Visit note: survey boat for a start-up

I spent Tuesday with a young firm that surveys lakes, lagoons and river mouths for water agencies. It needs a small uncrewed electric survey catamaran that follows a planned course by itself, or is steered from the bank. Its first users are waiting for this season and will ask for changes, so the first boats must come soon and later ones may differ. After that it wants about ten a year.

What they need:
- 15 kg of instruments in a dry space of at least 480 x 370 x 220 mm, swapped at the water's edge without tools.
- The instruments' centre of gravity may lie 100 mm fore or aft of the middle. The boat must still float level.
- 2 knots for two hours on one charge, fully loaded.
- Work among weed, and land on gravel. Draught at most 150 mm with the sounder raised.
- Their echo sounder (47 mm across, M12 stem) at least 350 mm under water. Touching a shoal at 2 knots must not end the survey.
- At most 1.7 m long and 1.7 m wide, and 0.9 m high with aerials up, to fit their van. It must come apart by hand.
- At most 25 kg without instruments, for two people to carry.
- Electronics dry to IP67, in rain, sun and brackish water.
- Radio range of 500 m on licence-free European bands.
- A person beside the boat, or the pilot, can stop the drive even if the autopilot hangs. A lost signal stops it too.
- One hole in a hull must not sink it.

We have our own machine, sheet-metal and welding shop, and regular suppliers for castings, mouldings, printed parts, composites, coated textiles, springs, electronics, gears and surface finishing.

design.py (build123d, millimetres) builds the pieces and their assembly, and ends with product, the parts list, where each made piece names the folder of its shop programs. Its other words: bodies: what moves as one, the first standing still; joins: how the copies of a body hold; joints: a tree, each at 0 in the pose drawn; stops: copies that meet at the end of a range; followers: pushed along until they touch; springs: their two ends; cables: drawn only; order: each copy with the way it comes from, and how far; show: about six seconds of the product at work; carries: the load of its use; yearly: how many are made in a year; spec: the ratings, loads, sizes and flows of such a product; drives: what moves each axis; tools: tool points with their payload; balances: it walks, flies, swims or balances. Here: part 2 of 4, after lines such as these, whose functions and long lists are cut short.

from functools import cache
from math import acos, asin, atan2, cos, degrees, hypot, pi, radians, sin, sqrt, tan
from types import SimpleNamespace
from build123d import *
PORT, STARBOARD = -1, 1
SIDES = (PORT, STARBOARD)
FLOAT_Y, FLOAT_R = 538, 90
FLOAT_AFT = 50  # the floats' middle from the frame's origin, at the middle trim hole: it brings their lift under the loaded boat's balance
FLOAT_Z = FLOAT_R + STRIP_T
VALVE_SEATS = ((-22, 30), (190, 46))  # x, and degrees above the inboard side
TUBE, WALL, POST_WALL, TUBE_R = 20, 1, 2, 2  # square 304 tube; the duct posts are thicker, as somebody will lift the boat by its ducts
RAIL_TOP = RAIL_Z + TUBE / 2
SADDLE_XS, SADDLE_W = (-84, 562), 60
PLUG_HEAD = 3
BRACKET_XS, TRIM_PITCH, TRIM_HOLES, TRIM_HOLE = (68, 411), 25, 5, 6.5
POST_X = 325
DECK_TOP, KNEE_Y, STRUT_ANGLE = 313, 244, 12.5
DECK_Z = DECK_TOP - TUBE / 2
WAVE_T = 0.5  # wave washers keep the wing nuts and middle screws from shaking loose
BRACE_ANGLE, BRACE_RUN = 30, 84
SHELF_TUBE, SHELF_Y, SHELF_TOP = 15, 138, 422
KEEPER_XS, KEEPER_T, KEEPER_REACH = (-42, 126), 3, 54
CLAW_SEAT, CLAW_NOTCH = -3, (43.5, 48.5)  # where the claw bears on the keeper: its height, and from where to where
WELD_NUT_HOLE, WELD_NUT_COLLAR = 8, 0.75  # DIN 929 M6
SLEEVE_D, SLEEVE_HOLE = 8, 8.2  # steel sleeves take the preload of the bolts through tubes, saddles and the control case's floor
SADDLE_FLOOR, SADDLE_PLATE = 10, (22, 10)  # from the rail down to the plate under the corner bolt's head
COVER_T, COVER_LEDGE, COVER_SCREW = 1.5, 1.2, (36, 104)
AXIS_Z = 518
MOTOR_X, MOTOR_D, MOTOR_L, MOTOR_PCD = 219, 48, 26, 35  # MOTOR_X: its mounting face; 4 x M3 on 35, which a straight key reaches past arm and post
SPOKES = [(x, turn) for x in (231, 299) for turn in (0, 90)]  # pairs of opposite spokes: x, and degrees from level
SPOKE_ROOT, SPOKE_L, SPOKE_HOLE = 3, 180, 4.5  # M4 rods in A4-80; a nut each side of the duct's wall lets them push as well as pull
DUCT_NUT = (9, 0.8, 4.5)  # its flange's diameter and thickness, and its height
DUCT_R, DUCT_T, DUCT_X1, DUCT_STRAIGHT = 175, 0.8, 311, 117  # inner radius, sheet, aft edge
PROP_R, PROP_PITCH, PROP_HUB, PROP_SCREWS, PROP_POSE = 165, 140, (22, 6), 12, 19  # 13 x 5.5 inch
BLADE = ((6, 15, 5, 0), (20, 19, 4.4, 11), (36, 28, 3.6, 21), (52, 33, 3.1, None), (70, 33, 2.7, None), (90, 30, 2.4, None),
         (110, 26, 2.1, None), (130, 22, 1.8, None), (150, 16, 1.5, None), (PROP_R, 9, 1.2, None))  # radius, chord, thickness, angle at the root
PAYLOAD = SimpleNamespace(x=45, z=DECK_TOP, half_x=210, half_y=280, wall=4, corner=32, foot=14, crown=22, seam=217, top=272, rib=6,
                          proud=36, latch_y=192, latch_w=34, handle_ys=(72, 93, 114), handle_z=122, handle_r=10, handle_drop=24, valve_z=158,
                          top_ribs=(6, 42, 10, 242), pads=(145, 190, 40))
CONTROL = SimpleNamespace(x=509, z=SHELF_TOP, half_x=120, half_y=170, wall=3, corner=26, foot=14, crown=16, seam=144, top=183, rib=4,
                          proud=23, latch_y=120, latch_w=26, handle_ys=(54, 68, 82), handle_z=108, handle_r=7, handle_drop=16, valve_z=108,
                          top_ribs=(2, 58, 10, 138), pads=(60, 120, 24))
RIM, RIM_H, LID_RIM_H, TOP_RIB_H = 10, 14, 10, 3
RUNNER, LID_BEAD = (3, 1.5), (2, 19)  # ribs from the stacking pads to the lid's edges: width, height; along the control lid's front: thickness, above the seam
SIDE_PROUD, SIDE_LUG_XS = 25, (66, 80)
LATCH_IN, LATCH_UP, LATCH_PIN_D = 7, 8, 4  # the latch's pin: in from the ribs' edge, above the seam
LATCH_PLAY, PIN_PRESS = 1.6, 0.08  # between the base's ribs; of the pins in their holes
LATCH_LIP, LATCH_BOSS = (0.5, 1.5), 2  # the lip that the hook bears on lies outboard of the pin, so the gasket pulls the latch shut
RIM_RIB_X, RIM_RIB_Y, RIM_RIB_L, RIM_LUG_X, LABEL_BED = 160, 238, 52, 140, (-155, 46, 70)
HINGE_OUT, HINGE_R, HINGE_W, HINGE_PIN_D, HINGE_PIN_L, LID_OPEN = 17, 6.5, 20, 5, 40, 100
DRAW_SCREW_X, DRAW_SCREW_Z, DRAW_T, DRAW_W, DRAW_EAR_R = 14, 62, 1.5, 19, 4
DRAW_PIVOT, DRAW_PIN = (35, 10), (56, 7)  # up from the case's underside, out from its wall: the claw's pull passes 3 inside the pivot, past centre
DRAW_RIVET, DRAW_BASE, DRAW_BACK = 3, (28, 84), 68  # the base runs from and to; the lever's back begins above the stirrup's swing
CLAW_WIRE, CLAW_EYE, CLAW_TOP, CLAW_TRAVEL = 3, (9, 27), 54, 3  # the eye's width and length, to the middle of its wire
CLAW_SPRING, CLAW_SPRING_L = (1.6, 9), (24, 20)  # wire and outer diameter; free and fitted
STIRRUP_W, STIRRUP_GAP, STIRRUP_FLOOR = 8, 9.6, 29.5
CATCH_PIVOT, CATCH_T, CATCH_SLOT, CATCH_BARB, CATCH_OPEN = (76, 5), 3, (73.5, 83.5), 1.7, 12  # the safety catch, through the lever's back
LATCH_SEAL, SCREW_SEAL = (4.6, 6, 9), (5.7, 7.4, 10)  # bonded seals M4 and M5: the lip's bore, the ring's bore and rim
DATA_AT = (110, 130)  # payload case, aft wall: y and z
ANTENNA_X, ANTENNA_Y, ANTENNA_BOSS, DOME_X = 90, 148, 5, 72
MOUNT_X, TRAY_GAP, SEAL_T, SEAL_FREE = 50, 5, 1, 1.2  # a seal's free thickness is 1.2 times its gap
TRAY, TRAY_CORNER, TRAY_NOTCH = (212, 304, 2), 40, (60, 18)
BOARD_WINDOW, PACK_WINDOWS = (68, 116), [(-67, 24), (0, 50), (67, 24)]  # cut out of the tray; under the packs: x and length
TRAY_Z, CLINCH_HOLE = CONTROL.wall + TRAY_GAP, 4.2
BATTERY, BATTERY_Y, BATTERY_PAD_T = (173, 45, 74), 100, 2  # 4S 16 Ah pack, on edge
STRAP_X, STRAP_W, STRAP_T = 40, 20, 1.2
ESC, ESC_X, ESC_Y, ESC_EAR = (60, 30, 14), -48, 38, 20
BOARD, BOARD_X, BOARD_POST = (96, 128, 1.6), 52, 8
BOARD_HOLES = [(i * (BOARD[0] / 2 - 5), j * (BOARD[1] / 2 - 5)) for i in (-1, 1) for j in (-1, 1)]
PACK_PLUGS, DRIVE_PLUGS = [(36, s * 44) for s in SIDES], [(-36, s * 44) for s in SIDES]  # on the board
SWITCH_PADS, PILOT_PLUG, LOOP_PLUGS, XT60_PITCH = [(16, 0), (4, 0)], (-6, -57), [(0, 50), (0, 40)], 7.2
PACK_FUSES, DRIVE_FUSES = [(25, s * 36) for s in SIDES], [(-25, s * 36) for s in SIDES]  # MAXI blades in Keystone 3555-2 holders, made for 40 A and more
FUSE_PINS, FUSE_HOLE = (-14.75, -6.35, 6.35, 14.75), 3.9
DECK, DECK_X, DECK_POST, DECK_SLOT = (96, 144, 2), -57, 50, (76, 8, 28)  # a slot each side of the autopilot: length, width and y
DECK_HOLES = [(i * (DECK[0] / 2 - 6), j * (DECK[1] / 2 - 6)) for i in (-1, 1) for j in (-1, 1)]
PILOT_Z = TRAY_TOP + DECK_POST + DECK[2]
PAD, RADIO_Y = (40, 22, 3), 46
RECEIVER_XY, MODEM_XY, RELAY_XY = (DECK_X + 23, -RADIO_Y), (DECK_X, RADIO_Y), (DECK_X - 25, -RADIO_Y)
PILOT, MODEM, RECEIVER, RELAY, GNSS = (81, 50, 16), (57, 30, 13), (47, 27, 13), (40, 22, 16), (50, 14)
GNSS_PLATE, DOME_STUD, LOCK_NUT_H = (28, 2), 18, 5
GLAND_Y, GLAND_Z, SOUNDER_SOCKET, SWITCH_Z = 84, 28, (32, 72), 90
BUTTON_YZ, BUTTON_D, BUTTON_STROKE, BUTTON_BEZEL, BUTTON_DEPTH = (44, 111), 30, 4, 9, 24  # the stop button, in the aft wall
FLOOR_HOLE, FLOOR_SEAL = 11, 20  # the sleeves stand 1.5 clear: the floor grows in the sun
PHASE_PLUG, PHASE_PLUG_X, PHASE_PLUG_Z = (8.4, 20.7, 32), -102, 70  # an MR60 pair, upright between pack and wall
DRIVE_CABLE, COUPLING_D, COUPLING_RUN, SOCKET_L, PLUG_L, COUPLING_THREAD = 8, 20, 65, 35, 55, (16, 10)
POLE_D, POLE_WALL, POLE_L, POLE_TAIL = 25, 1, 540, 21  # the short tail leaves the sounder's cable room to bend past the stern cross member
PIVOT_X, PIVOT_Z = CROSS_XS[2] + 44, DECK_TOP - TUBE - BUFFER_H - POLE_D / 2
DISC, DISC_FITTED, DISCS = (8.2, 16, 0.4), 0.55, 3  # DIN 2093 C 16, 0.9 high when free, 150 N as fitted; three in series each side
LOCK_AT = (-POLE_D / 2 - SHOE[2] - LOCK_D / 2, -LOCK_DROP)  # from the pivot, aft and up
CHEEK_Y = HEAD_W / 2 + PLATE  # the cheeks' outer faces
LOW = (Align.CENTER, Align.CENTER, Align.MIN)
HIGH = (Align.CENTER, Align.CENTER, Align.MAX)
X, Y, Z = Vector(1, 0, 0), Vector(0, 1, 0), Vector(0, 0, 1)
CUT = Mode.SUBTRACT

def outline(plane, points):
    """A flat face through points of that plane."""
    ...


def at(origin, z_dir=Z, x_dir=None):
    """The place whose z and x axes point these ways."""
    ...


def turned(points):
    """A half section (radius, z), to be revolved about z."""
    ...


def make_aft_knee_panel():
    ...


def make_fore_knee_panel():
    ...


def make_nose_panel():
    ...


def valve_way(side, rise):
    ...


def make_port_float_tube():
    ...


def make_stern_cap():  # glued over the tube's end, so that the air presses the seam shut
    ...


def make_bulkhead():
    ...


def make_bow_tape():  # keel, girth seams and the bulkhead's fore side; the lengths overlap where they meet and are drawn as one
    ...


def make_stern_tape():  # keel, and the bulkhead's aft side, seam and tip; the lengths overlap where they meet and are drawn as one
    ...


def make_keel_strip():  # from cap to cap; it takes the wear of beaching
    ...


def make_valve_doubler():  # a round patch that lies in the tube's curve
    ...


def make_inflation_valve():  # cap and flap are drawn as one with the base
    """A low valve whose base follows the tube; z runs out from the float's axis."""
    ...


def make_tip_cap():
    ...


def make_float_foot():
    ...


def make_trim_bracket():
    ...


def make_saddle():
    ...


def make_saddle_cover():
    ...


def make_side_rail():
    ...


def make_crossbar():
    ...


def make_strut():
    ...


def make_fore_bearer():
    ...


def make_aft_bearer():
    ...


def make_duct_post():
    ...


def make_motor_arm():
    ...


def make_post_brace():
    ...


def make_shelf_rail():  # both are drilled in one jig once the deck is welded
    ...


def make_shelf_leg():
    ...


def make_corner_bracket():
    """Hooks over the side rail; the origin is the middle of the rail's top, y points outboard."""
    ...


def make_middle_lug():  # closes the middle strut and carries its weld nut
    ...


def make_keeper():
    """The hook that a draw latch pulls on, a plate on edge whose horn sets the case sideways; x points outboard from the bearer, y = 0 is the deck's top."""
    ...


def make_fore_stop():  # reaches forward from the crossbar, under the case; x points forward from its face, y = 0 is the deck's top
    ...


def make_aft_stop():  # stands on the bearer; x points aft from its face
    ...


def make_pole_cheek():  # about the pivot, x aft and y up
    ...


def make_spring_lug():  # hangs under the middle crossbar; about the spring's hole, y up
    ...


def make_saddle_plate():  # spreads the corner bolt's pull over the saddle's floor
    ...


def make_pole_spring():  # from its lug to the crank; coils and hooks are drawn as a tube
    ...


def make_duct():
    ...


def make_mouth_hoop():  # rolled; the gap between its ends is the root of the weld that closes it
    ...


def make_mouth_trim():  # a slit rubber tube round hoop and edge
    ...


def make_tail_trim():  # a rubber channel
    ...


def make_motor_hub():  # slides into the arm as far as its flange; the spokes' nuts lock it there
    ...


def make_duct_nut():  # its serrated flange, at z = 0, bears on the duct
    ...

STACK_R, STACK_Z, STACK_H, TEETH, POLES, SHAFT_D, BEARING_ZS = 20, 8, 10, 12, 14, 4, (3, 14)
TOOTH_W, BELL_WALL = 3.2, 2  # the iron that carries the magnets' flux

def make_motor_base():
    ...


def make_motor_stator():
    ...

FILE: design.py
def make_motor_winding():
    with BuildPart() as winding:
        with BuildSketch(Plane.XY.offset(STACK_Z - 2)):
            with PolarLocations(0, TEETH):
                Polygon((9.5, -2.2), (17.8, -4.2), (17.8, 4.2), (9.5, 2.2), align=None)
        extrude(amount=STACK_H + 4)
        with BuildSketch(Plane.XY.offset(STACK_Z - 2)):
            Circle(11)
            Circle(9.2, mode=CUT)
        extrude(amount=1.5)  # the links from coil to coil
        with BuildSketch(Plane.XY.offset(STACK_Z)):
            with PolarLocations(13.5, TEETH):
                Rectangle(11, TOOTH_W)
        extrude(amount=STACK_H, mode=CUT)
    return winding.part


def make_motor_bearing():  # 684, 4 x 9 x 4
    with BuildPart() as bearing:
        revolve(turned([(2, 0), (2.8, 0), (2.8, 0.3), (3.8, 0.3), (3.8, 0), (4.5, 0), (4.5, 4), (3.8, 4), (3.8, 3.7), (2.8, 3.7), (2.8, 4), (2, 4)]), Axis.Z)
    return bearing.part


def make_motor_bell():
    with BuildPart() as bell:
        with BuildSketch(Plane.XY.offset(STACK_Z - 2)):
            Circle(MOTOR_D / 2)
            Circle(MOTOR_D / 2 - BELL_WALL, mode=CUT)
        extrude(amount=STACK_H + 4)
        with BuildSketch(Plane.XY.offset(STACK_Z)):
            with PolarLocations(STACK_R + 1.6, POLES):
                Rectangle(2.4, 7)  # magnets
        extrude(amount=STACK_H)
    return bell.part


def make_motor_cap():
    rim = STACK_Z + STACK_H + 2
    with BuildPart() as cap:
        revolve(turned([(SHAFT_D / 2, 18.05), (2.8, 18.05), (2.8, 19), (8.5, 19), (8.5, 21), (MOTOR_D / 2 - BELL_WALL, 21), (MOTOR_D / 2 - BELL_WALL, rim), (MOTOR_D / 2, rim),
                        (MOTOR_D / 2, 22), (19, 24),
                        (PROP_HUB[0] / 2, 24), (PROP_HUB[0] / 2, MOTOR_L), (SHAFT_D / 2, MOTOR_L)]), Axis.Z)
        with PolarLocations(16.5, 6):
            Cylinder(4, 2 * MOTOR_L, mode=CUT)
        with GridLocations(0, PROP_SCREWS, 1, 2):
            Cylinder(3 / 2, 2 * MOTOR_L, mode=CUT)
    return cap.part


def make_motor_shaft():
    with BuildPart() as shaft:
        with Locations((0, 0, 1)):
            Cylinder(SHAFT_D / 2, MOTOR_L + 3, align=LOW)
        with Locations((0, 0, BEARING_ZS[0] - 0.05)):
            Cylinder(2.8, 0.6, align=HIGH)  # its retaining clip
    return shaft.part


def blade_sections(hand):
    """Aerofoils along x, set to the propeller's pitch; z points forward."""
    faces = []
    for r, chord, thick, root_angle in BLADE:
        angle = radians(root_angle) if root_angle is not None else asin(PROP_PITCH / hypot(PROP_PITCH, 2 * pi * r))
        plane = Plane((r, 0, PROP_HUB[1] / 2), x_dir=(0, hand * cos(angle), sin(angle)), z_dir=(hand, 0, 0))
        camber = 0.04 * chord * min(r / 44, 1) * (r > PROP_HUB[0] / 2)
        back, face = ([plane.from_local_coords((chord * (u / 2 - 0.05), skin * thick / 2 * (1 - u * u) ** 0.7 * (1 + 0.2 * u) + camber * (0.5 - u * u), 0))
                       for u in (-1, -0.75, -0.4, 0, 0.4, 0.75, 1)] for skin in (1, -1))
        faces.append(Face(Wire([Edge.make_spline(points, parameters=list(range(7))) for points in (back, face[::-1])])))
    return faces


def propeller(hand):
    with BuildPart() as blade:
        loft(blade_sections(hand))
    with BuildPart() as prop:
        Cylinder(PROP_HUB[0] / 2, PROP_HUB[1], align=LOW)
        with PolarLocations(0, 2):
            add(blade.part)
        Cylinder(SHAFT_D / 2 + 0.05, 3 * PROP_HUB[1], mode=CUT)
        with GridLocations(0, PROP_SCREWS, 1, 2):
            Cylinder(3.2 / 2, 3 * PROP_HUB[1], mode=CUT)
    return prop.part


def make_port_propeller():
    return propeller(PORT)


def make_starboard_propeller():
    return propeller(STARBOARD)


def make_propeller_plate():
    with BuildPart() as plate:
        Cylinder(PROP_HUB[0] / 2 - 1, 2, align=LOW)
        with GridLocations(0, PROP_SCREWS, 1, 2):
            Cylinder(3.2 / 2, 2, align=LOW, mode=CUT)
    return plate.part


# ---------------------------------------------------------------- cases

def wall_plane(c, out, along):
    """An upright plane square to a case's wall: x out of the wall, y up."""
    half = c.half_x if out.X else c.half_y
    return Plane(out * half + (Y if out.X else X) * along, x_dir=out, z_dir=out.cross(Z))


def latch_seats(c):
    """Each lid latch: the way its wall faces, its place along the wall, and how far its ribs stand out."""
    return [(-X, s * c.latch_y, c.proud) for s in SIDES] + [(Y * s, 0, SIDE_PROUD) for s in SIDES if c is PAYLOAD]


def latch_place(c, out, along, proud):
    return wall_plane(c, out, along).location * Pos(proud - LATCH_IN, c.seam + LATCH_UP)


def latch_pin_length(c):
    return c.latch_w + 2 * (c.rib + LATCH_BOSS)


def hinge_place(c, y):
    return wall_plane(c, X, y).location * Pos(HINGE_OUT, c.seam)


def handle_place(c, y=0):
    return wall_plane(c, -X, y).location * Pos(c.proud - 2 - c.handle_r, c.handle_z)


def case_ring(c, outer, inner, z):
    """A band that follows the case's outline between two offsets."""
    with BuildSketch(Plane.XY.offset(z)) as ring:
        RectangleRounded(2 * (c.half_x + outer), 2 * (c.half_y + outer), c.corner + outer)
        RectangleRounded(2 * (c.half_x + inner), 2 * (c.half_y + inner), c.corner + inner, mode=CUT)
    return ring.sketch


def case_block(c, inset, lid):
    """The plain body of base or lid, so far under its faces."""
    with BuildPart() as block:
        with BuildSketch(Plane.XY.offset(c.seam)):
            RectangleRounded(2 * (c.half_x - inset), 2 * (c.half_y - inset), c.corner - inset)
        extrude(amount=c.top - inset - c.seam if lid else inset - c.seam)
        fillet(block.edges().group_by(Axis.Z)[-1 if lid else 0], (c.crown if lid else c.foot) - inset)
    return block.part


def latch_ribs(c, profile, play=0):
    """The pair of ribs that guards each latch; profile gives their outline from the wall's way and their height."""
    return [outline(wall_plane(c, out, along + s * (c.latch_w + c.rib + play) / 2), profile(out, proud)) for out, along, proud in latch_seats(c) for s in SIDES]


def latch_ledges(c, profile):
    return [outline(wall_plane(c, out, along), profile(proud - LATCH_IN)) for out, along, proud in latch_seats(c)]


def handle_planes(c):
    return [wall_plane(c, -X, s * y) for s in SIDES for y in c.handle_ys]


def case_base(c):
    outer, room = case_block(c, 0, False), case_block(c, c.wall, False)
    rim, tongue = case_ring(c, RIM, -1, c.seam), case_ring(c, 3.5, 0.5, c.seam)
    seam, s_open, c_open = c.seam, sin(radians(LID_OPEN)), cos(radians(LID_OPEN))
    heel = [(HINGE_OUT + HINGE_R * c_open + up * s_open, seam - HINGE_R * s_open + up * c_open) for up in (5, 12)]  # the open lid leans on it

    def latch_rib(out, proud):
        low = [(-c.foot, 1), (proud - 20, 1), (proud - 3, 26)] if out.X else [(-1, seam - 76), (proud - 12, seam - 76), (proud - 3, seam - 56)]
        return [*low, (proud, seam - 30), (proud, seam), (low[0][0], seam)]

    def catch(pin):
        (near, far), low = (pin + x for x in LATCH_LIP), seam - RIM_H
        return [(-1, low + 1), (near - 1, low + 1), (near, low), (far, low), (far, low + 4), (pin - 6, seam), (-1, seam)]

    with BuildPart() as base:
        add(outer)
        extrude(rim, -RIM_H, dir=Z)
        extrude(latch_ribs(c, latch_rib, LATCH_PLAY), c.rib / 2, both=True)
        extrude(latch_ledges(c, catch), (c.latch_w + LATCH_PLAY) / 2, both=True)
        with BuildSketch(*handle_planes(c)) as rib:
            with Locations((-1, c.handle_z - c.handle_r)):
                Rectangle(c.proud - 1, seam - c.handle_z + c.handle_r, align=Align.MIN)
            fillet(rib.vertices().group_by(Axis.X)[-1].sort_by(Axis.Y)[0], c.handle_r)
        extrude(amount=c.rib / 2, both=True)
        extrude([outline(wall_plane(c, X, s * c.latch_y), [(-1, seam - 9), (HINGE_OUT, seam - 9), *heel, (heel[1][0], seam - 16), (-1, seam - 36)]) for s in SIDES],
                HINGE_W / 2 + 1, both=True)
        with BuildSketch(*[wall_plane(c, X, s * c.latch_y + e * (HINGE_W / 2 + 5.3)) for s in SIDES for e in SIDES]):
            Polygon((-c.foot, 1), (4, 1), (14, 22), (HINGE_OUT + HINGE_R, seam - 36), (HINGE_OUT + HINGE_R, seam), (-c.foot, seam), align=None)
            with Locations((HINGE_OUT, seam)):
                Circle(HINGE_R)
        extrude(amount=5, both=True)
        if c is PAYLOAD:  # lugs for side handles
            lugs = [(Y * side, s) for side in SIDES for s in SIDES]
            extrude([outline(wall_plane(c, out, s * x), [(-1, seam - 98), (12, seam - 92), (20, seam - 20), (20, seam), (-1, seam)]) for out, s in lugs
                     for x in SIDE_LUG_XS], 2.5, both=True)
            extrude([outline(wall_plane(c, out, s * (SIDE_LUG_XS[1] + 16)), [(-1, seam - 34), (19, seam - RIM_H), (19, seam), (-1, seam)]) for out, s in lugs], 14,
                    both=True)
            with Locations(*[out * (c.half_y + 14.5) + X * s * (SIDE_LUG_XS[1] + x) + Z * seam for out, s in lugs for x in (10, 22)]):
                Box(8, 5, 8, align=HIGH, mode=CUT)
            extrude([outline(wall_plane(c, out, s * along), [(-1, seam - RIM_RIB_L), (3, seam - RIM_RIB_L + 2), (5, seam), (-1, seam)])
                     for out, along in ((Y, RIM_RIB_X), (-Y, RIM_RIB_X), (-X, RIM_RIB_Y)) for s in SIDES], 2.5, both=True)  # short ribs under the rim
            with Locations(at((-c.half_x, 0, seam - 27), -X)):
                Box(90, 18, 3)  # name plate
        add(room, mode=CUT)
        extrude(tongue, 3, dir=Z)
        with Locations(*[hinge_place(c, s * c.latch_y) for s in SIDES]):
            Cylinder((HINGE_PIN_D - PIN_PRESS) / 2, HINGE_W + 24, mode=CUT)
        with Locations(handle_place(c)):
            Cylinder((LATCH_PIN_D - PIN_PRESS) / 2, 2 * c.handle_ys[-1] + c.rib, mode=CUT)
        for d, places in base_holes(c).items():
            with Locations(*places):
                Cylinder(d / 2, 3 * c.wall, mode=CUT)
    return base.part


def draw_latch_place(side, x):
    """On the payload case's side wall at the level of its underside: y up, z outward."""
    return at((x - PAYLOAD.x, side * PAYLOAD.half_y, 0), Y * side, X * -side)


def valve_place(c):
    return at((-c.half_x, 0, c.valve_z), -X)


DATA_PLACE = at((PAYLOAD.half_x, *DATA_AT), X)
DRIVE_GLANDS = [at((-CONTROL.half_x, s * GLAND_Y, GLAND_Z), -X) for s in SIDES]
SIGNAL_GLAND, SOUNDER_PLACE = at((-CONTROL.half_x, 0, GLAND_Z), -X), at((CONTROL.half_x, *SOUNDER_SOCKET), X)
SWITCH_PLACE, BUTTON_PLACE = at((CONTROL.half_x, 0, SWITCH_Z), X), at((CONTROL.half_x, *BUTTON_YZ), X)
MOUNTS = [(i * MOUNT_X, j * SHELF_Y) for i in SIDES for j in SIDES]


def base_holes(c):
    """The valve's thread, and what the maker drills, by diameter."""
    if c is PAYLOAD:
        return {12: [valve_place(c)], 16.2: [DATA_PLACE],
                4.5: [draw_latch_place(side, x) * Pos(s * DRAW_SCREW_X, DRAW_SCREW_Z) for side in SIDES for x in KEEPER_XS for s in SIDES]}
    return {12: [valve_place(c)], 22.2: [SWITCH_PLACE], 16.2: [*DRIVE_GLANDS, SOUNDER_PLACE, BUTTON_PLACE], 12.2: [SIGNAL_GLAND], FLOOR_HOLE: [Pos(*p) for p in MOUNTS]}


def case_lid(c):
    outer, room = case_block(c, 0, True), case_block(c, c.wall, True)
    rim, groove = case_ring(c, RIM, -1, c.seam), case_ring(c, 5, -1, c.seam)
    seam, top = c.seam, c.top

    def latch_rib(out, proud):
        front = [(proud, seam + 16), (-6, top - 1), (-c.crown, top - 1)]
        side = [(proud, seam + 14), (proud - 8, seam + 28), (0, top - 12), (-c.crown, top - 12)]
        return [(-c.crown, seam), (proud, seam), *(front if out.X else side)]

    with BuildPart() as lid:
        add(outer)
        extrude(rim, LID_RIM_H, dir=Z)
        extrude(latch_ribs(c, latch_rib), c.rib / 2, both=True)
        extrude(latch_ledges(c, lambda pin: [(-1, seam), (pin - 6, seam), (pin - 6, seam + 19), (-1, seam + 22)]), c.latch_w / 2, both=True)
        with Locations(*[latch_place(c, *seat) * Pos(0, 0, s * (c.latch_w / 2 + c.rib)) for seat in latch_seats(c) for s in SIDES]):
            Cylinder(4.5, 2 * LATCH_BOSS)  # bosses round the ends of the latches' pins
        handle_rib = [(-c.crown, seam), (c.proud - 2, seam), (c.proud - 2, seam + 14), (c.proud - 9, seam + 26), (-2, top - 6), (-c.crown, top - 6)]
        extrude([outline(plane, handle_rib) for plane in handle_planes(c)], c.rib / 2, both=True)
        with BuildSketch(*[wall_plane(c, X, s * c.latch_y) for s in SIDES]):
            Polygon((-c.crown, seam), (HINGE_OUT + HINGE_R, seam), (HINGE_OUT + HINGE_R, seam + 16), (0, top - 1), (-c.crown, top - 1), align=None)
            with Locations((HINGE_OUT, seam)):
                Circle(HINGE_R)
        extrude(amount=HINGE_W / 2, both=True)
        count, pitch, width, half = c.top_ribs
        pad_x, pad_y, pad_w = c.pads
        with BuildSketch(Plane.XY.offset(top - 1)):
            with GridLocations(pitch, 0, count, 1):
                RectangleRounded(width, 2 * half, 4)
            with GridLocations(2 * pad_x, 2 * pad_y, 2, 2):
                RectangleRounded(width + 2, pad_w, 3)  # stacking pads
        extrude(amount=TOP_RIB_H + 1)
        if c is CONTROL:
            with Locations(*[(ANTENNA_X, s * ANTENNA_Y, top + ANTENNA_BOSS) for s in SIDES]):
                Cylinder(7, ANTENNA_BOSS + 2, align=HIGH)
            with Locations((-c.half_x, 0, seam + LID_BEAD[1])):
                Box(2 * LID_BEAD[0], 2 * c.handle_ys[0], LID_BEAD[0])
        else:
            high = top + RUNNER[1]
            runner = [(pad_x - c.half_x, top - 1), (-c.crown / 2, top - 4), (-c.crown / 2, top - 1), (-c.crown, high), (pad_x - c.half_x, high)]
            extrude([outline(wall_plane(c, out, s * pad_y + e * (pad_w / 2 - RUNNER[0] - 2)), runner) for out in (-X, X) for s in SIDES for e in SIDES],
                    RUNNER[0] / 2, both=True)
            with Locations((0, 0, seam + LID_RIM_H)):
                with GridLocations(2 * RIM_LUG_X, 2 * c.half_y, 2, 2):
                    Box(8, 2 * RIM - 4, 4, align=LOW)  # lugs on the rim
            with Locations((LABEL_BED[0], 0, top)):
                Box(*LABEL_BED[1:], 1, mode=CUT)  # the label's bed
        add(room, mode=CUT)
        extrude(groove, 7, dir=Z, mode=CUT)
        with Locations(*[hinge_place(c, s * c.latch_y) for s in SIDES]):
            Cylinder(HINGE_PIN_D / 2 + 0.1, HINGE_W, mode=CUT)
        with Locations(*[latch_place(c, *seat) for seat in latch_seats(c)]):
            Cylinder((LATCH_PIN_D - PIN_PRESS) / 2, latch_pin_length(c), mode=CUT)
        if c is CONTROL:
            with Locations(*[(ANTENNA_X, s * ANTENNA_Y, top) for s in SIDES]):
                Cylinder(6.5 / 2, 20, mode=CUT)  # SMA bulkhead
            with Locations((DOME_X, 0, top)):
                Cylinder(12.2 / 2, 20, mode=CUT)
    return lid.part


def lid_gasket(c):
    ring = case_ring(c, 5, -1, c.seam + 2)
    with BuildPart() as gasket:
        extrude(ring, 5, dir=Z)
        fillet(gasket.edges().group_by(Axis.Z)[0] + gasket.edges().group_by(Axis.Z)[-1], 2)
    return gasket.part


def lid_latch(c):
    """About its pin: x out of the wall, y up. Shut, it lies against the base's catch; to open, its hook must draw the lid down further to pass the lip."""
    catch, back, face = -LATCH_UP - RIM_H, LATCH_LIP[1], LATCH_IN - 0.5
    length = 56 if c is PAYLOAD else 44
    with BuildPart() as latch:
        with BuildSketch():
            Polygon((face, 12), (back, 12), (back, catch), (-0.5, catch), (-6, catch - 2), (-6, catch - 5), (back, catch - 9), (back, -length), (face, -length),
                    align=None)
            Circle(4.8)
            Circle(LATCH_PIN_D / 2 + 0.1, mode=CUT)
            with Locations((face, catch - 8), (face, catch - 16)):
                Circle(1, mode=CUT)  # grip grooves
        extrude(amount=c.latch_w / 2 - 0.3, both=True)
    return latch.part


def case_handle(c):
    """About its pins: x out of the wall, y up, z along the wall. It hangs down."""
    r, half, drop = c.handle_r, c.handle_ys[-1] + c.rib, c.handle_drop
    top, deep = -r - 2, 2 * r
    with BuildPart() as handle:
        with BuildSketch(Plane((0, 0, 0), x_dir=Z, z_dir=-X)) as bow:
            with BuildLine():
                inner = c.handle_ys[0] - c.rib
                Polyline((-inner, top), (-half, top), (-half, top - deep))
                ThreePointArc((-half, top - deep), (0, top - deep - drop), (half, top - deep))
                Polyline((half, top - deep), (half, top), (inner, top))
                ThreePointArc((inner, top), (0, top - drop * 0.7), (-inner, top))
            make_face()
            fillet(bow.vertices().filter_by(lambda v: abs(v.Y - top + deep) < 0.01), r)
        extrude(amount=r, both=True)
        fillet([e for e in handle.edges() if abs(abs(e.center().X) - r) < 0.01 and e.center().Y < top - 0.01], r * 0.35)
        with BuildSketch(Plane((r, 0, 0), x_dir=Z, z_dir=-X)):
            SlotArc(Edge.make_three_point_arc((14 - half, top - deep / 2 - 3), (0, top - deep / 2 - drop), (half - 14, top - deep / 2 - 3)), r * 0.4)
        extrude(amount=2, mode=CUT)  # the groove along the grip
        for a, b in zip(c.handle_ys, c.handle_ys[1:]):
            with BuildSketch(*[Plane.XY.offset(s * (a + b) / 2) for s in SIDES]):
                with Locations((0, (top - 2) / 2)):
                    SlotCenterToCenter(2 - top, 2 * r - 4, rotation=90)
                Circle(LATCH_PIN_D / 2 + 0.1, mode=CUT)
            extrude(amount=(b - a - c.rib) / 2 - 0.3, both=True)
    return handle.part


def make_payload_case():
    return case_base(PAYLOAD)


def make_payload_lid():
    return case_lid(PAYLOAD)


def make_payload_gasket():
    return lid_gasket(PAYLOAD)


def make_payload_latch():
    return lid_latch(PAYLOAD)


def make_payload_handle():
    return case_handle(PAYLOAD)


def make_control_case():
    return case_base(CONTROL)


def make_control_lid():
    return case_lid(CONTROL)


def make_control_gasket():
    return lid_gasket(CONTROL)


def make_control_latch():
    return lid_latch(CONTROL)


def make_control_handle():
    return case_handle(CONTROL)


def make_pressure_valve():
    with BuildPart() as valve:
        Cylinder(16, 13, align=LOW)
        fillet(valve.edges().sort_by(Axis.Z)[-1], 3)
        with PolarLocations(16.6, 12):
            Cylinder(1.6, 26, mode=CUT)
        Cylinder(12 / 2, 8, align=HIGH)
    return valve.part


# The draw latch, shut: y up from the case's underside, z out of its wall

EAR_X = DRAW_W / 2 - 1.5 * DRAW_T - 0.1  # the base's ears stand just inside the lever's sides
LEVER_BACK = DRAW_PIVOT[1] + DRAW_EAR_R + 0.5
CLAW_AT = at((0, 0, DRAW_PIN[1]), Y)  # on the claw's axis, z up
CLAW_NUT_Z = STIRRUP_FLOOR + CLAW_SPRING_L[1]


def make_draw_latch_base():
    with BuildPart() as base:
        with BuildSketch():
            with Locations((0, sum(DRAW_BASE) / 2)):
                RectangleRounded(DRAW_W, DRAW_BASE[1] - DRAW_BASE[0], 2)
            with Locations((0, DRAW_SCREW_Z)):
                SlotCenterToCenter(2 * DRAW_SCREW_X, 12)
                with GridLocations(2 * DRAW_SCREW_X, 0, 2, 1):
                    Circle(4.3 / 2, mode=CUT)
            with Locations((0, (DRAW_PIVOT[0] + DRAW_SCREW_Z) / 2)):
                RectangleRounded(STIRRUP_GAP, DRAW_SCREW_Z - DRAW_PIVOT[0], 2, mode=CUT)
        extrude(amount=DRAW_T)
        for x, pivot, r in ((EAR_X, DRAW_PIVOT, DRAW_EAR_R), ((CATCH_T + DRAW_T) / 2 + 0.1, CATCH_PIVOT, 2.5)):
            with BuildSketch(*[Plane.YZ.offset(s * x) for s in SIDES]):
                with Locations(pivot):
                    Circle(r)
                    Rectangle(2 * r, pivot[1] - 1, align=(Align.CENTER, Align.MAX))
            extrude(amount=DRAW_T / 2, both=True)
        with Locations(*[at((s * DRAW_W / 2, *DRAW_PIVOT), X * s) for s in SIDES]):
            Cylinder(DRAW_RIVET / 2, 2 * DRAW_T, align=HIGH)  # the lever's rivets
        with Locations(at((0, *CATCH_PIVOT), X)):
            Cylinder(2 / 2, CATCH_T + DRAW_T)  # the catch's
    return base.part


def make_draw_latch_lever():  # a channel; the claw pulls its sides against the base
    (y, z), r = DRAW_PIVOT, DRAW_EAR_R + 0.5
    back = [(DRAW_BACK, LEVER_BACK), (86, LEVER_BACK), (95, LEVER_BACK + 3)]
    with BuildPart() as lever:
        with BuildSketch(Plane.YZ):
            Polygon(*back[::-1], (y, z + r), (y, z - r), (46, DRAW_T), (64, DRAW_T), (88, LEVER_BACK - 1), align=None)
            with Locations(DRAW_PIVOT):
                Circle(r)
            with Locations(DRAW_PIVOT, DRAW_PIN):
                Circle(DRAW_RIVET / 2 + 0.05, mode=CUT)
        extrude(amount=DRAW_W / 2, both=True)
        Box(DRAW_W - 2 * DRAW_T, 200, 50, mode=CUT)
        extrude(outline(Plane.YZ, [*back, *[(u, v + DRAW_T) for u, v in back[::-1]]]), DRAW_W / 2, both=True)
        with Locations((0, sum(CATCH_SLOT) / 2, LEVER_BACK)):
            Box(CATCH_T + 0.6, CATCH_SLOT[1] - CATCH_SLOT[0], 4 * DRAW_T, mode=CUT)
    return lever.part


def make_draw_latch_catch():  # the closing lever pushes its barb aside, and a thumb does to open
    (y, z), face, top, heel = CATCH_PIVOT, CATCH_SLOT[0] + 0.1, LEVER_BACK + DRAW_T + 0.1, 6
    rocker = y + (z - DRAW_T) * tan(radians(CATCH_OPEN / 2))  # its foot stands on the base at both ends of its swing
    with BuildPart() as catch:
        with BuildSketch(Plane.YZ):
            Polygon((y - 4, DRAW_T), (rocker, DRAW_T), (rocker + heel, DRAW_T + heel * tan(radians(CATCH_OPEN))), (y + 2, z + 3), (y + 2, top + 5), (y - 1, top + 5),
                    (face - CATCH_BARB, top + 0.8), (face - CATCH_BARB, top), (face, top), (face, z), align=None)
            with Locations(CATCH_PIVOT):
                Circle(2 / 2 + 0.05, mode=CUT)
        extrude(amount=CATCH_T / 2, both=True)
    return catch.part


def make_draw_latch_stirrup():  # swings in the lever, and carries the claw's spring
    y, z = DRAW_PIN
    with BuildPart() as stirrup:
        with BuildSketch(Plane.YZ):
            with Locations(DRAW_PIN):
                Circle(STIRRUP_W / 2)
                Rectangle(y - STIRRUP_FLOOR + DRAW_T, STIRRUP_W, align=(Align.MAX, Align.CENTER))
        extrude(amount=STIRRUP_GAP / 2 + DRAW_T, both=True)
        with Locations(at((0, y, z), X)):
            Cylinder(DRAW_RIVET, DRAW_W - 2 * DRAW_T - 0.2)
            Cylinder(DRAW_RIVET / 2, DRAW_W)
        with Locations(CLAW_AT * Pos(0, 0, STIRRUP_FLOOR)):
            Box(STIRRUP_GAP, 2 * STIRRUP_W, y, align=LOW, mode=CUT)
            Cylinder(4.2 / 2, 2 * DRAW_T, mode=CUT)
    return stirrup.part


def make_draw_latch_claw():  # z up; its eye goes round the keeper, and its collar meets the stirrup when it is unhooked
    (width, length), collar = CLAW_EYE, STIRRUP_FLOOR - DRAW_T - CLAW_TRAVEL
    bar = CLAW_SEAT - CLAW_WIRE / 2
    with BuildPart() as claw:
        with BuildSketch(Plane.XZ, mode=Mode.PRIVATE) as eye:
            with Locations((0, bar + length / 2)):
                RectangleRounded(width, length, 2.5)
        with BuildSketch(Plane.YZ):
            with Locations((0, bar)):
                Circle(CLAW_WIRE / 2)
        sweep(path=eye.sketch.wire())
        with Locations((0, 0, collar)):
            Cylinder(3, collar - bar - length + 0.5, align=HIGH)
            Cylinder(4 / 2, CLAW_TOP - collar, align=LOW)
    return claw.part


def make_draw_latch_nut():  # the stirrup keeps its square head from turning; its sleeve guides the spring and ends its travel
    with BuildPart() as nut:
        Box(STIRRUP_GAP - 0.4, STIRRUP_W, 2.5, align=LOW)
        Cylinder(CLAW_SPRING[1] / 2 - CLAW_SPRING[0] - 0.2, CLAW_SPRING_L[1] - CLAW_TRAVEL, align=HIGH)
        Cylinder(4 / 2, 2 * CLAW_SPRING_L[1], mode=CUT)
    return nut.part


def make_draw_latch_spring():  # eight coils, drawn as a tube
    wire, d = CLAW_SPRING
    return ring(d - 2 * wire, d, CLAW_SPRING_L[1])


# ---------------------------------------------------------------- antennas and connectors

def make_whip_antenna():
    with BuildPart() as whip:
        revolve(turned([(3.175, 0), (5.5, 0), (5.5, 22), (5, 23), (5, 28), (5.8, 30), (5.8, 80), (2.4, 192), (1.6, 194), (0, 194), (0, 7), (3.175, 7)]), Axis.Z)
    return whip.part


def make_folded_antenna():
    with BuildPart() as antenna:
        revolve(turned([(3.175, 0), (5.5, 0), (5.5, 16), (4.5, 18), (4.5, 24), (0, 24), (0, 7), (3.175, 7)]), Axis.Z)
        with Locations(at((9, 0, 25), -X)):
            Cylinder(5, 60, align=LOW)
        with Locations(at((-51, 0, 25), -X)):
            Cone(5, 2.6, 113, align=LOW)
    return antenna.part


def make_antenna_socket():  # SMA bulkhead jack, 1/4-36; z = 0 bears on its seal
    with BuildPart() as socket:
        with BuildSketch():
            RegularPolygon(4, 6, major_radius=False)
        extrude(amount=-3)
        Cylinder(2, 10, align=HIGH)
        Cylinder(3.175, 16, align=LOW)
    return socket.part


def make_dome_base():
    with BuildPart() as base:
        Cylinder(14.5, 10, align=LOW)
        Cylinder(12 / 2, DOME_STUD, align=HIGH)
    return base.part


def make_antenna_dome():
    with BuildPart() as dome:
        Cylinder(14, 17, align=LOW)
        fillet(dome.edges().sort_by(Axis.Z)[-1], 12.5)
    return dome.part


def cable_gland(d, across, nut_d, length, bore):
    with BuildPart() as gland:
        with BuildSketch():
            RegularPolygon(across / 2, 6, major_radius=False)
        extrude(amount=3.5)
        revolve(turned([(0, -8), (d / 2, -8), (d / 2, 0), (d / 2 - 0.4, 0), (d / 2 - 0.4, 5.5), (nut_d / 2, 5.5), (nut_d / 2, length - 6), (d / 2 - 0.4, length),
                        (0, length)]), Axis.Z)
        Cylinder(bore / 2, 3 * length, mode=CUT)
    return gland.part


def make_drive_gland():
    return cable_gland(16, 19, 21.2, 25, 8)


def make_signal_gland():
    return cable_gland(12, 15, 16.7, 22, 5)


def make_data_socket():  # M12 x 1 panel plug in an M16 x 1.5 hole
    with BuildPart() as socket:
        with BuildSketch():
            RegularPolygon(9.5, 6, major_radius=False)
        extrude(amount=4)
        Cylinder(6, 13, align=LOW)
        Cylinder(8, 10, align=HIGH)
    return socket.part


def make_data_plug():
    with BuildPart() as plug:
        revolve(turned([(6, 0), (7.5, 0), (7.5, 13), (6.5, 14), (6.5, 30), (4, 40), (0, 40), (0, 8), (6, 8)]), Axis.Z)
    return plug.part


def make_drive_socket():  # z runs from its cable to its mouth
    (thread_d, thread_l), r = COUPLING_THREAD, COUPLING_D / 2
    with BuildPart() as socket:
        revolve(turned([(0, 0), (6.5, 0), (8, 10), (r, 12), (r, SOCKET_L), (thread_d / 2, SOCKET_L), (thread_d / 2, SOCKET_L + thread_l), (0, SOCKET_L + thread_l)]),
                Axis.Z)
    return socket.part


def make_drive_plug():  # z runs from its screw ring to its cable
    (thread_d, thread_l), r = COUPLING_THREAD, COUPLING_D / 2 - 0.5
    with BuildPart() as plug:
        revolve(turned([(thread_d / 2, 0), (r, 0), (r, 14), (r - 1, 15), (r - 1, PLUG_L - 13), (6.5, PLUG_L), (0, PLUG_L), (0, thread_l), (thread_d / 2, thread_l)]),
                Axis.Z)
    return plug.part


def make_isolator_switch():  # z = 0 bears on its seal
    with BuildPart() as switch:
        Cylinder(19, 28, align=HIGH)
        Cylinder(22 / 2, 14, align=LOW)
        with Locations(*[(s * 10, 0, -28) for s in SIDES]):
            Cylinder(5, 9, align=HIGH)  # studs with their lugs and boots
        revolve(turned([(0, 3.9), (6.1, 3.9), (6.1, 7.1), (4.1, 7.1), (4.1, 14), (0, 14)]), Axis.Z, mode=CUT)
    return switch.part


def make_isolator_key():
    with BuildPart() as key:
        revolve(turned([(0, -10), (6, -10), (6, -7), (4, -7), (4, 0), (9, 0), (9, 8), (0, 8)]), Axis.Z)
        with BuildSketch(Plane.XZ):
            with Locations((0, 15)):
                RectangleRounded(20, 18, 4)
        extrude(amount=3, both=True)
    return key.part


def make_stop_switch():  # z = 0 bears on its seal
    with BuildPart() as switch:
        revolve(turned([(0, -BUTTON_DEPTH), (7, -BUTTON_DEPTH), (7, -12), (16 / 2, -12), (16 / 2, 0), (11, 0), (11, BUTTON_BEZEL), (4.1, BUTTON_BEZEL),
                        (4.1, BUTTON_BEZEL - 2), (5.1, BUTTON_BEZEL - 2), (5.1, BUTTON_BEZEL - 4 - BUTTON_STROKE), (0, BUTTON_BEZEL - 4 - BUTTON_STROKE)]), Axis.Z)
    return switch.part


def make_stop_button():  # a mushroom that latches when it is struck, and is pulled to release; z = 0 is the switch's bezel
    with BuildPart() as button:
        revolve(turned([(0, -4), (5, -4), (5, -2), (4, -2), (4, BUTTON_STROKE + 1), (BUTTON_D / 2, BUTTON_STROKE + 1), (BUTTON_D / 2, BUTTON_STROKE + 9),
                        (0, BUTTON_STROKE + 9)]), Axis.Z)
        fillet(button.edges().filter_by(GeomType.CIRCLE).sort_by(Axis.Z)[-1], 5)
    return button.part


# ---------------------------------------------------------------- inside the control case

ESC_SCREWS = [(ESC_X, s * ESC_Y + e * ESC_EAR) for s in SIDES for e in SIDES]
TRAY_NUTS = [*ESC_SCREWS, *[(BOARD_X + x, y) for x, y in BOARD_HOLES], *[(DECK_X + x, y) for x, y in DECK_HOLES]]
STRAPS = [(i * STRAP_X, s * BATTERY_Y) for s in SIDES for i in SIDES]

def make_tray():
    with BuildPart() as tray:
        with BuildSketch() as plate:
            Rectangle(*TRAY[:2])
            chamfer(plate.vertices(), TRAY_CORNER)
            with GridLocations(0, TRAY[1], 1, 2):
                Rectangle(TRAY_NOTCH[0], 2 * TRAY_NOTCH[1], mode=CUT)
            fillet(plate.vertices(), 6)
            with Locations((BOARD_X, 0)):
                RectangleRounded(*BOARD_WINDOW, 8, mode=CUT)
            for x, length in PACK_WINDOWS:
                with Locations(*[(x, s * BATTERY_Y) for s in SIDES]):
                    RectangleRounded(length, BATTERY[1] - 16, 6, mode=CUT)
            with Locations(*MOUNTS):
                Circle(5.5 / 2, mode=CUT)
            with Locations(*TRAY_NUTS):
                Circle(CLINCH_HOLE / 2, mode=CUT)  # self-clinching nuts M3
            with Locations(*[(x, y + e * (BATTERY[1] / 2 + 1.5)) for x, y in STRAPS for e in SIDES]):
                SlotOverall(STRAP_W + 5, 3, mode=CUT)
        extrude(amount=TRAY[2])
    return tray.part


def make_pilot_deck():
    with BuildPart() as deck:
        with BuildSketch():
            RectangleRounded(*DECK[:2], 6)
            with Locations(*DECK_HOLES):
                Circle(3.6 / 2, mode=CUT)
            with GridLocations(0, 2 * DECK_SLOT[2], 1, 2):
                SlotOverall(*DECK_SLOT[:2], mode=CUT)
            RectangleRounded(20, 36, 6, mode=CUT)  # between its pads
        extrude(amount=DECK[2])
    return deck.part


def make_receiver_plate():  # hangs on the dome's stud, far from the drives' currents
    with BuildPart() as plate:
        with BuildSketch():
            with Locations(((DOME_X - PAD[0] / 2) / 2, 0)):
                SlotCenterToCenter(DOME_X + PAD[0] / 2, GNSS_PLATE[0])
            with Locations((DOME_X, 0)):
                Circle(12.4 / 2, mode=CUT)
        extrude(amount=GNSS_PLATE[1])
    return plate.part


def make_power_board():
    with BuildPart() as board:
        with BuildSketch():
            Rectangle(*BOARD[:2])
            with Locations(*BOARD_HOLES):
                Circle(3.2 / 2, mode=CUT)
            with Locations(*SWITCH_PADS, *[(x, y + s * XT60_PITCH / 2) for x, y in (*PACK_PLUGS, *DRIVE_PLUGS) for s in SIDES]):
                Circle(4.5 / 2, mode=CUT)
            with Locations(*[(x, y + pin_y) for x, y in (*PACK_FUSES, *DRIVE_FUSES) for pin_y in FUSE_PINS]):
                Circle(FUSE_HOLE / 2, mode=CUT)
        extrude(amount=BOARD[2])
    return board.part


def rounded_block(length, width, height, corner):
    with BuildPart() as block:
        with BuildSketch():
            RectangleRounded(length, width, corner)
        extrude(amount=height)
    return block.part


def make_battery_pad():
    return rounded_block(BATTERY[0] - 8, BATTERY[1] - 4, BATTERY_PAD_T, 4)


def make_foam_pad():
    return rounded_block(*PAD, 3)


def make_battery():
    with BuildPart() as pack:
        Box(*BATTERY, align=LOW)
        fillet(pack.edges(), 3)
    return pack.part


def make_battery_strap():
    high = TRAY[2] + BATTERY_PAD_T + BATTERY[2]
    with BuildPart() as strap:
        with BuildSketch(Plane.YZ) as loop:
            with Locations((0, high / 2)):
                Rectangle(BATTERY[1] + 2 * STRAP_T, high + 2 * STRAP_T)
                Rectangle(BATTERY[1], high, mode=CUT)
            fillet([v for v in loop.vertices() if abs(v.Y - high) < 0.01], 3)
            fillet([v for v in loop.vertices() if v.Y > high + 1], 3 + STRAP_T)
        extrude(amount=STRAP_W / 2, both=True)
    return strap.part


def make_speed_controller():
    with BuildPart() as esc:
        with BuildSketch():
            SlotCenterToCenter(2 * ESC_EAR, 9, rotation=90)
            with GridLocations(0, 2 * ESC_EAR, 1, 2):
                Circle(3.4 / 2, mode=CUT)
        extrude(amount=2)
        with BuildSketch():
            RectangleRounded(*ESC[:2], 3)
        extrude(amount=ESC[2])
        with Locations((0, 0, ESC[2])):
            with GridLocations(0, 4, 1, 6):
                Box(ESC[0] - 14, 2, 3, align=HIGH, mode=CUT)  # fins
    return esc.part


def make_autopilot():
    with BuildPart() as pilot:
        with BuildSketch():
            RectangleRounded(*PILOT[:2], 8)
        extrude(amount=PILOT[2])
        chamfer(pilot.edges().group_by(Axis.Z)[-1], 1.5)
        with Locations((0, 0, PILOT[2])):
            with GridLocations(14, 26, 4, 2):
                Box(4.5, 11, 3, align=HIGH, mode=CUT)  # keyed sockets
    return pilot.part


def make_telemetry_modem():
    return rounded_block(*MODEM, 2)


def make_radio_receiver():
    return rounded_block(*RECEIVER, 3)


def make_radio_relay():
    return rounded_block(*RELAY, 2)


def make_satellite_receiver():
    with BuildPart() as receiver:
        Cylinder(GNSS[0] / 2, GNSS[1], align=LOW)
        fillet(receiver.edges().sort_by(Axis.Z)[-1], 4)
    return receiver.part


def make_power_plug():  # an XT60 pair, keyed by its two cut corners; only the lower half is soldered to the board
    with BuildPart() as plug:
        extrude(outline(Plane.XY, [(-4.1, -7.8), (4.1, -7.8), (4.1, 5), (1.5, 7.8), (-1.5, 7.8), (-4.1, 5)]), 24)
    return plug.part


def make_phase_plug():  # both halves are drawn as one
    return rounded_block(*PHASE_PLUG, 3)


def make_pilot_plug():  # a JST XH pair, seven poles; only the lower half is soldered to the board
    return rounded_block(19.9, 5.8, 10, 0.5)


def make_loop_plug():  # a JST XH pair, two poles; only the lower half is soldered to the board
    return rounded_block(7.4, 5.8, 10, 0.5)


def hex_standoff(length):
    with BuildPart() as post:
        with BuildSketch():
            RegularPolygon(5.5 / 2, 6, major_radius=False)
        extrude(amount=length)
        Cylinder(3 / 2, 5, align=HIGH)
        with Locations((0, 0, length)):
            Cylinder(3 / 2, 6, align=HIGH, mode=CUT)
    return post.part


# ---------------------------------------------------------------- standard parts

def hex_bolt(d, length, across, head):
    with BuildPart() as bolt:
        with BuildSketch():
            RegularPolygon(across / 2, 6, major_radius=False)
        extrude(amount=head)
        Cylinder(d / 2, length, align=HIGH)
    return bolt.part


def socket_screw(d, length, head_d, head, key, dome=0.0):
    with BuildPart() as screw:
        Cylinder(head_d / 2, head, align=LOW)
        fillet(screw.edges().sort_by(Axis.Z)[-1], dome or 0.3)
        Cylinder(d / 2, length, align=HIGH)
        with BuildSketch(Plane.XY.offset(head)):
            RegularPolygon(key / 2, 6, major_radius=False)
        extrude(amount=-0.55 * head, mode=CUT)
    return screw.part


def hex_nut(d, across, height, collar=0.0):
    with BuildPart() as nut:
        with BuildSketch():
            RegularPolygon(across / 2, 6, major_radius=False)
        extrude(amount=height)
        if collar:
            with Locations((0, 0, height)):
                Cone(0.47 * across, 0.4 * across, collar, align=LOW)
        Cylinder(d / 2, 3 * (height + collar), mode=CUT)
    return nut.part


def ring(bore, d, height):
    with BuildPart() as washer:
        Cylinder(d / 2, height, align=LOW)
        Cylinder(bore / 2, height, align=LOW, mode=CUT)
    return washer.part


def flat_seal(bore, d, gap=SEAL_T):
    """A rubber washer at its free thickness, about the middle of the gap that squeezes it."""
    with BuildPart() as seal:
        with BuildSketch(Plane.XY.offset(gap / 2)):
            Circle(d / 2)
            Circle(bore / 2, mode=CUT)
        extrude(amount=SEAL_FREE * gap / 2, both=True)
    return seal.part


def make_dome_nut():  # DIN 1587 M4
    with BuildPart() as nut:
        with BuildSketch():
            RegularPolygon(7 / 2, 6, major_radius=False)
        extrude(amount=3.2)
        Cylinder(6.6 / 2, 8, align=LOW)
        fillet(nut.edges().sort_by(Axis.Z)[-1], 3)
        Cylinder(4 / 2, 4.8, align=LOW, mode=CUT)
    return nut.part


def make_clinch_nut():  # M3
    with BuildPart() as nut:
        revolve(turned([(1.5, -0.9), (CLINCH_HOLE / 2, -0.9), (CLINCH_HOLE / 2, 0), (3.15, 0), (3.15, 1.5), (1.5, 1.5)]), Axis.Z)
    return nut.part


def pin(d, length, align=Align.CENTER):
    with BuildPart() as rod:
        Cylinder(d / 2, length, align=align)
    return rod.part


def winged(length=0):
    """An M6 wing nut, or with a length a wing screw."""
    with BuildPart() as wing:
        Cone(6, 4.8, 7.8, align=LOW)
        with BuildSketch(Plane.XZ):
            Polygon((4, 2.8), (5.5, 2.8), (11.6, 7.4), (15, 13.8), (10.2, 15.6), (4, 7.8), align=None)
            mirror(about=Plane.YZ)
        extrude(amount=1.2, both=True)
        if length:
            Cylinder(3, length, align=HIGH)
        else:
            Cylinder(3, 40, mode=CUT)
    return wing.part


def make_weld_nut():  # DIN 929 M6; its collar centres it in the lug
    body = hex_nut(6, 11, 5)
    with BuildPart() as nut:
        add(body)
        Cylinder(WELD_NUT_HOLE / 2 - 0.05, WELD_NUT_COLLAR, align=HIGH)
        Cylinder(6 / 2, WELD_NUT_COLLAR, align=HIGH, mode=CUT)
    return nut.part


def make_disc_spring():  # as fitted
    bore, d, t = DISC
    with BuildPart() as disc:
        revolve(turned([(bore / 2, DISC_FITTED - t), (d / 2, 0), (d / 2, t), (bore / 2, DISC_FITTED)]), Axis.Z)
    return disc.part


def tube_plug(size):  # its ribs are drawn as pressed flat
    with BuildPart() as plug:
        with BuildSketch():
            RectangleRounded(size, size, TUBE_R)
        extrude(amount=PLUG_HEAD)
        chamfer(plug.edges().group_by(Axis.Z)[-1], 1)
        with BuildSketch():
            RectangleRounded(size - 2 * WALL, size - 2 * WALL, TUBE_R - WALL)
            Rectangle(size - 6, size - 6, mode=CUT)
        extrude(amount=-11)
    return plug.part


ON_FACE, COUPLING_ON_FACE = TUBE / 2 + DRIVE_CABLE / 2 + 0.2, (TUBE + COUPLING_D) / 2  # the middle of cable and coupling from a tube's


def cable_tie(beside, d):
    """Round a frame tube along z, and something round so far beside it."""
    with BuildPart() as tie:
        with BuildSketch():
            for grow, mode in ((1, Mode.ADD), (0, CUT)):
                with BuildSketch(mode=mode):
                    RectangleRounded(TUBE + 2 * grow, TUBE + 2 * grow, TUBE_R + grow)
                    with Locations((beside, 0)):
                        Circle(d / 2 + grow)
                    make_hull()
        extrude(amount=2, both=True)
    return tie.part


SLEEVES = {"Saddle sleeve": (6.2, SADDLE_FLOOR + TUBE - WALL), "Middle sleeve": (6.5, TUBE), "Shelf sleeve": (5.3, SHELF_TUBE - WALL + TRAY_Z)}  # bore, length


# ---------------------------------------------------------------- places

def afloat(side):
    """A float's axis."""
    return Pos(FLOAT_AFT, side * FLOAT_Y, FLOAT_Z)


def outboard(side, x, z=FLOAT_Z):
    """Over a float, with y pointing outboard."""
    return at((x, side * FLOAT_Y, z), Z, X * side)


def motor(side):
    """A motor's mounting face, z forward."""
    return at((MOTOR_X, side * FLOAT_Y, AXIS_Z), -X)


def rotor(side):
    return motor(side) * Rot(0, 0, -90 - side * PROP_POSE)


def duct_place(side):
    return at((DUCT_X1, side * FLOAT_Y, AXIS_Z), -X)


def spoke_way(turn):
    return Vector(0, cos(radians(turn)), sin(radians(turn)))


def spoke_ways(side):
    """Each spoke of a duct: where it would meet the axis, and the way it points."""
    return [(Vector(x, side * FLOAT_Y, AXIS_Z), spoke_way(turn) * end) for x, turn in SPOKES for end in SIDES]


def on_spokes(r):
    """So far from the ducts' axes, along each spoke."""
    return [at(middle + way * r, way) for s in SIDES for middle, way in spoke_ways(s)]


def strut_way(side):
    return Vector(0, side * cos(radians(STRUT_ANGLE)), -sin(radians(STRUT_ANGLE)))


def along(origin, way, up):
    """A tube's place: x along that way, y as nearly up as it can be."""
    return at(origin, way.cross(up).normalized(), way)


CORNERS = [(s, x) for s in SIDES for x in SADDLE_XS]
BRACKETS = [(s, x) for s in SIDES for x in BRACKET_XS]
VALVES = [afloat(s) * at((x, 0, 0), valve_way(s, rise)) for s in SIDES for x, rise in VALVE_SEATS]
PAYLOAD_AT, CONTROL_AT = Pos(PAYLOAD.x, 0, PAYLOAD.z), Pos(CONTROL.x, 0, CONTROL.z)
HINGES = [place * hinge_place(c, s * c.latch_y) for place, c in ((PAYLOAD_AT, PAYLOAD), (CONTROL_AT, CONTROL)) for s in SIDES]
CASE_VALVES = [PAYLOAD_AT * valve_place(PAYLOAD), CONTROL_AT * valve_place(CONTROL)]
DOME_AT = CONTROL_AT * Pos(DOME_X, 0, CONTROL.top)
ISOLATOR_AT = CONTROL_AT * SWITCH_PLACE * Pos(0, 0, -CONTROL.wall - SEAL_T)
BUTTON_AT = CONTROL_AT * BUTTON_PLACE
DATA_SOCKETS = [PAYLOAD_AT * DATA_PLACE, CONTROL_AT * SOUNDER_PLACE]
DRAW_LATCHES = [PAYLOAD_AT * draw_latch_place(s, x) for s in SIDES for x in KEEPER_XS]
DRAW_SCREWS = [place * Pos(s * DRAW_SCREW_X, DRAW_SCREW_Z) for place in DRAW_LATCHES for s in SIDES]
POLE_AT = at((PIVOT_X, 0, PIVOT_Z), Z, -X) * Rot(180, 0, 0)
MOUNT_AT = at((PIVOT_X - POLE_L, 0, PIVOT_Z), X, -Z)
FLIP, SEALED = Rot(180, 0, 0), Pos(0, 0, SEAL_T)
DUCT_NUT_SEATS = [Pos(0, 0, sqrt(DUCT_R**2 - DUCT_NUT[0] ** 2 / 4)) * FLIP, Pos(0, 0, DUCT_R + DUCT_T)]  # inside and outside
LATCH_SEALS = [place * Pos(0, 0, -PAYLOAD.wall) * FLIP for place in DRAW_SCREWS]
PLATE_TOP, ARM_TIE_X = RAIL_TOP - TUBE - SADDLE_FLOOR, 265
PIVOT_AT = at((PIVOT_X, 0, PIVOT_Z), -Y)
CHEEK_FACES = [at((PIVOT_X, s * CHEEK_Y, PIVOT_Z), Y * s) for s in SIDES]
LOCK_PLACE = at((PIVOT_X + LOCK_AT[0], -CHEEK_Y, PIVOT_Z + LOCK_AT[1]), Y)
DISC_STACK = [Pos(0, 0, (k + k % 2) * DISC_FITTED) * Rot(180 * (k % 2), 0, 0) for k in range(DISCS)]
LID_INSIDE = CONTROL.top - CONTROL.wall
GNSS_PLATE_Z = LID_INSIDE - LOCK_NUT_H - GNSS_PLATE[1]
FOAM_PADS = [*[Pos(DECK_X + s * 24, 0, PILOT_Z) * Rot(0, 0, 90) for s in SIDES], *[Pos(*p, PILOT_Z) for p in (RECEIVER_XY, MODEM_XY, RELAY_XY)],
             Pos(0, 0, GNSS_PLATE_Z - PAD[2])]
COVER_X = SADDLE_W / 2 - COVER_T / 2
TIE_PLACES = [place for s in SIDES for place in (*[at((POST_X, s * FLOAT_Y, z)) for z in (350, 440)], at((ARM_TIE_X, s * FLOAT_Y, AXIS_Z), X * s, Y * -s))]
COUPLINGS = [at(Vector(POST_X + COUPLING_ON_FACE, s * KNEE_Y, DECK_Z) + strut_way(s) * COUPLING_RUN, strut_way(s)) for s in SIDES]


def handle_pins(c):
    return [handle_place(c, s * c.handle_ys[1]) for s in SIDES]


if __name__ == "__main__":
    aft_knee, fore_knee, nose, stern_cap, bulkhead = make_aft_knee_panel(), make_fore_knee_panel(), make_nose_panel(), make_stern_cap(), make_bulkhead()
    bow_tape, stern_tape, keel_strip, doubler = make_bow_tape(), make_stern_tape(), make_keel_strip(), make_valve_doubler()
    valve, tip_cap, foot, bracket, saddle, cover = make_inflation_valve(), make_tip_cap(), make_float_foot(), make_trim_bracket(), make_saddle(), make_saddle_cover()
    rail, crossbar, strut, fore_bearer, aft_bearer = make_side_rail(), make_crossbar(), make_strut(), make_fore_bearer(), make_aft_bearer()
    post, arm, brace, shelf_rail, shelf_leg = make_duct_post(), make_motor_arm(), make_post_brace(), make_shelf_rail(), make_shelf_leg()
    corner, lug, keeper, cheek, saddle_plate = make_corner_bracket(), make_middle_lug(), make_keeper(), make_pole_cheek(), make_saddle_plate()
    fore_stop, aft_stop, weld_nut, disc, duct_nut = make_fore_stop(), make_aft_stop(), make_weld_nut(), make_disc_spring(), make_duct_nut()
    duct, mouth_trim, tail_trim, hub, prop_plate = make_duct(), make_mouth_trim(), make_tail_trim(), make_motor_hub(), make_propeller_plate()
    motor_base, stator, winding, bearing = make_motor_base(), make_motor_stator(), make_motor_winding(), make_motor_bearing()
    bell, motor_cap, shaft = make_motor_bell(), make_motor_cap(), make_motor_shaft()
    payload_latch, control_latch, pressure_valve = make_payload_latch(), make_control_latch(), make_pressure_valve()
    draw_base, draw_lever, draw_catch, draw_stirrup = make_draw_latch_base(), make_draw_latch_lever(), make_draw_latch_catch(), make_draw_latch_stirrup()
    draw_claw, draw_nut, draw_spring = make_draw_latch_claw(), make_draw_latch_nut(), make_draw_latch_spring()
    hoop, spring_lug, pole_spring, loop_plug = make_mouth_hoop(), make_spring_lug(), make_pole_spring(), make_loop_plug()
    drive_socket, drive_plug, phase_plug = make_drive_socket(), make_drive_plug(), make_phase_plug()
    drive_gland, socket, data_socket, data_plug = make_drive_gland(), make_antenna_socket(), make_data_socket(), make_data_plug()
    tie, socket_tie, dome_nut, clinch_nut = cable_tie(ON_FACE, DRIVE_CABLE + 0.2), cable_tie(COUPLING_ON_FACE, COUPLING_D), make_dome_nut(), make_clinch_nut()
    battery, battery_pad, strap = make_battery(), make_battery_pad(), make_battery_strap()
    esc, foam_pad, power_plug = make_speed_controller(), make_foam_pad(), make_power_plug()
    rail_plug, shelf_plug, board_post, deck_post = tube_plug(TUBE), tube_plug(SHELF_TUBE), hex_standoff(BOARD_POST), hex_standoff(DECK_POST)
    m6x45, m5x65, wing_nut, wing_30, wing_50 = hex_bolt(6, 45, 10, 4), hex_bolt(5, 65, 8, 3.5), winged(), winged(30), winged(50)
    m3x8, m3x14, m3x6 = socket_screw(3, 8, 5.5, 3, 2.5), socket_screw(3, 14, 5.5, 3, 2.5), socket_screw(3, 6, 5.5, 3, 2.5)
    m4x10, button_m3, m5x35 = socket_screw(4, 10, 7.6, 2.2, 2.5, 1.8), socket_screw(3, 8, 5.7, 1.65, 2, 1.3), socket_screw(5, 35, 9.5, 2.75, 3, 2.3)
    tapping, spoke, hinge_pin = socket_screw(2.9, 9.5, 5.6, 2.3, 2, 1.2), pin(4, SPOKE_L, HIGH), pin(HINGE_PIN_D, HINGE_PIN_L, LOW)
    nut_m4, lock_m5, lock_m6 = hex_nut(4, 7, 3.2), hex_nut(5, 8, 4.7, 1.5), hex_nut(6, 10, 5.2, 1.8)
    nut_m16, nut_m12, nut_sma = hex_nut(16, 22, LOCK_NUT_H), hex_nut(12, 17, LOCK_NUT_H), hex_nut(6.35, 8, 2)
    washer_m5, wave_washer, floor_seal = ring(5.3, 10, 1), ring(6.4, 12, WAVE_T), flat_seal(SLEEVE_D, FLOOR_SEAL, TRAY_GAP)
    latch_lip, screw_lip = (flat_seal(*sizes[:2]) for sizes in (LATCH_SEAL, SCREW_SEAL))
    latch_ring, screw_ring = (ring(*sizes[1:], SEAL_T) for sizes in (LATCH_SEAL, SCREW_SEAL))
    saddle_sleeve, middle_sleeve, shelf_sleeve = (ring(bore, SLEEVE_D, length) for bore, length in SLEEVES.values())
    large_seal, small_seal, antenna_seal = flat_seal(16, 19), flat_seal(12, 15), flat_seal(6.35, 8)
    payload_pin, control_pin = (pin(LATCH_PIN_D, latch_pin_length(c)) for c in (PAYLOAD, CONTROL))
    payload_handle_pin, control_handle_pin = (pin(LATCH_PIN_D, c.handle_ys[-1] - c.handle_ys[0] + c.rib) for c in (PAYLOAD, CONTROL))
    brace_way = Vector(cos(radians(BRACE_ANGLE)), 0, sin(radians(BRACE_ANGLE)))
    assembly = Compound(children=[
        afloat(PORT) * make_port_float_tube(),  # Port float tube-1
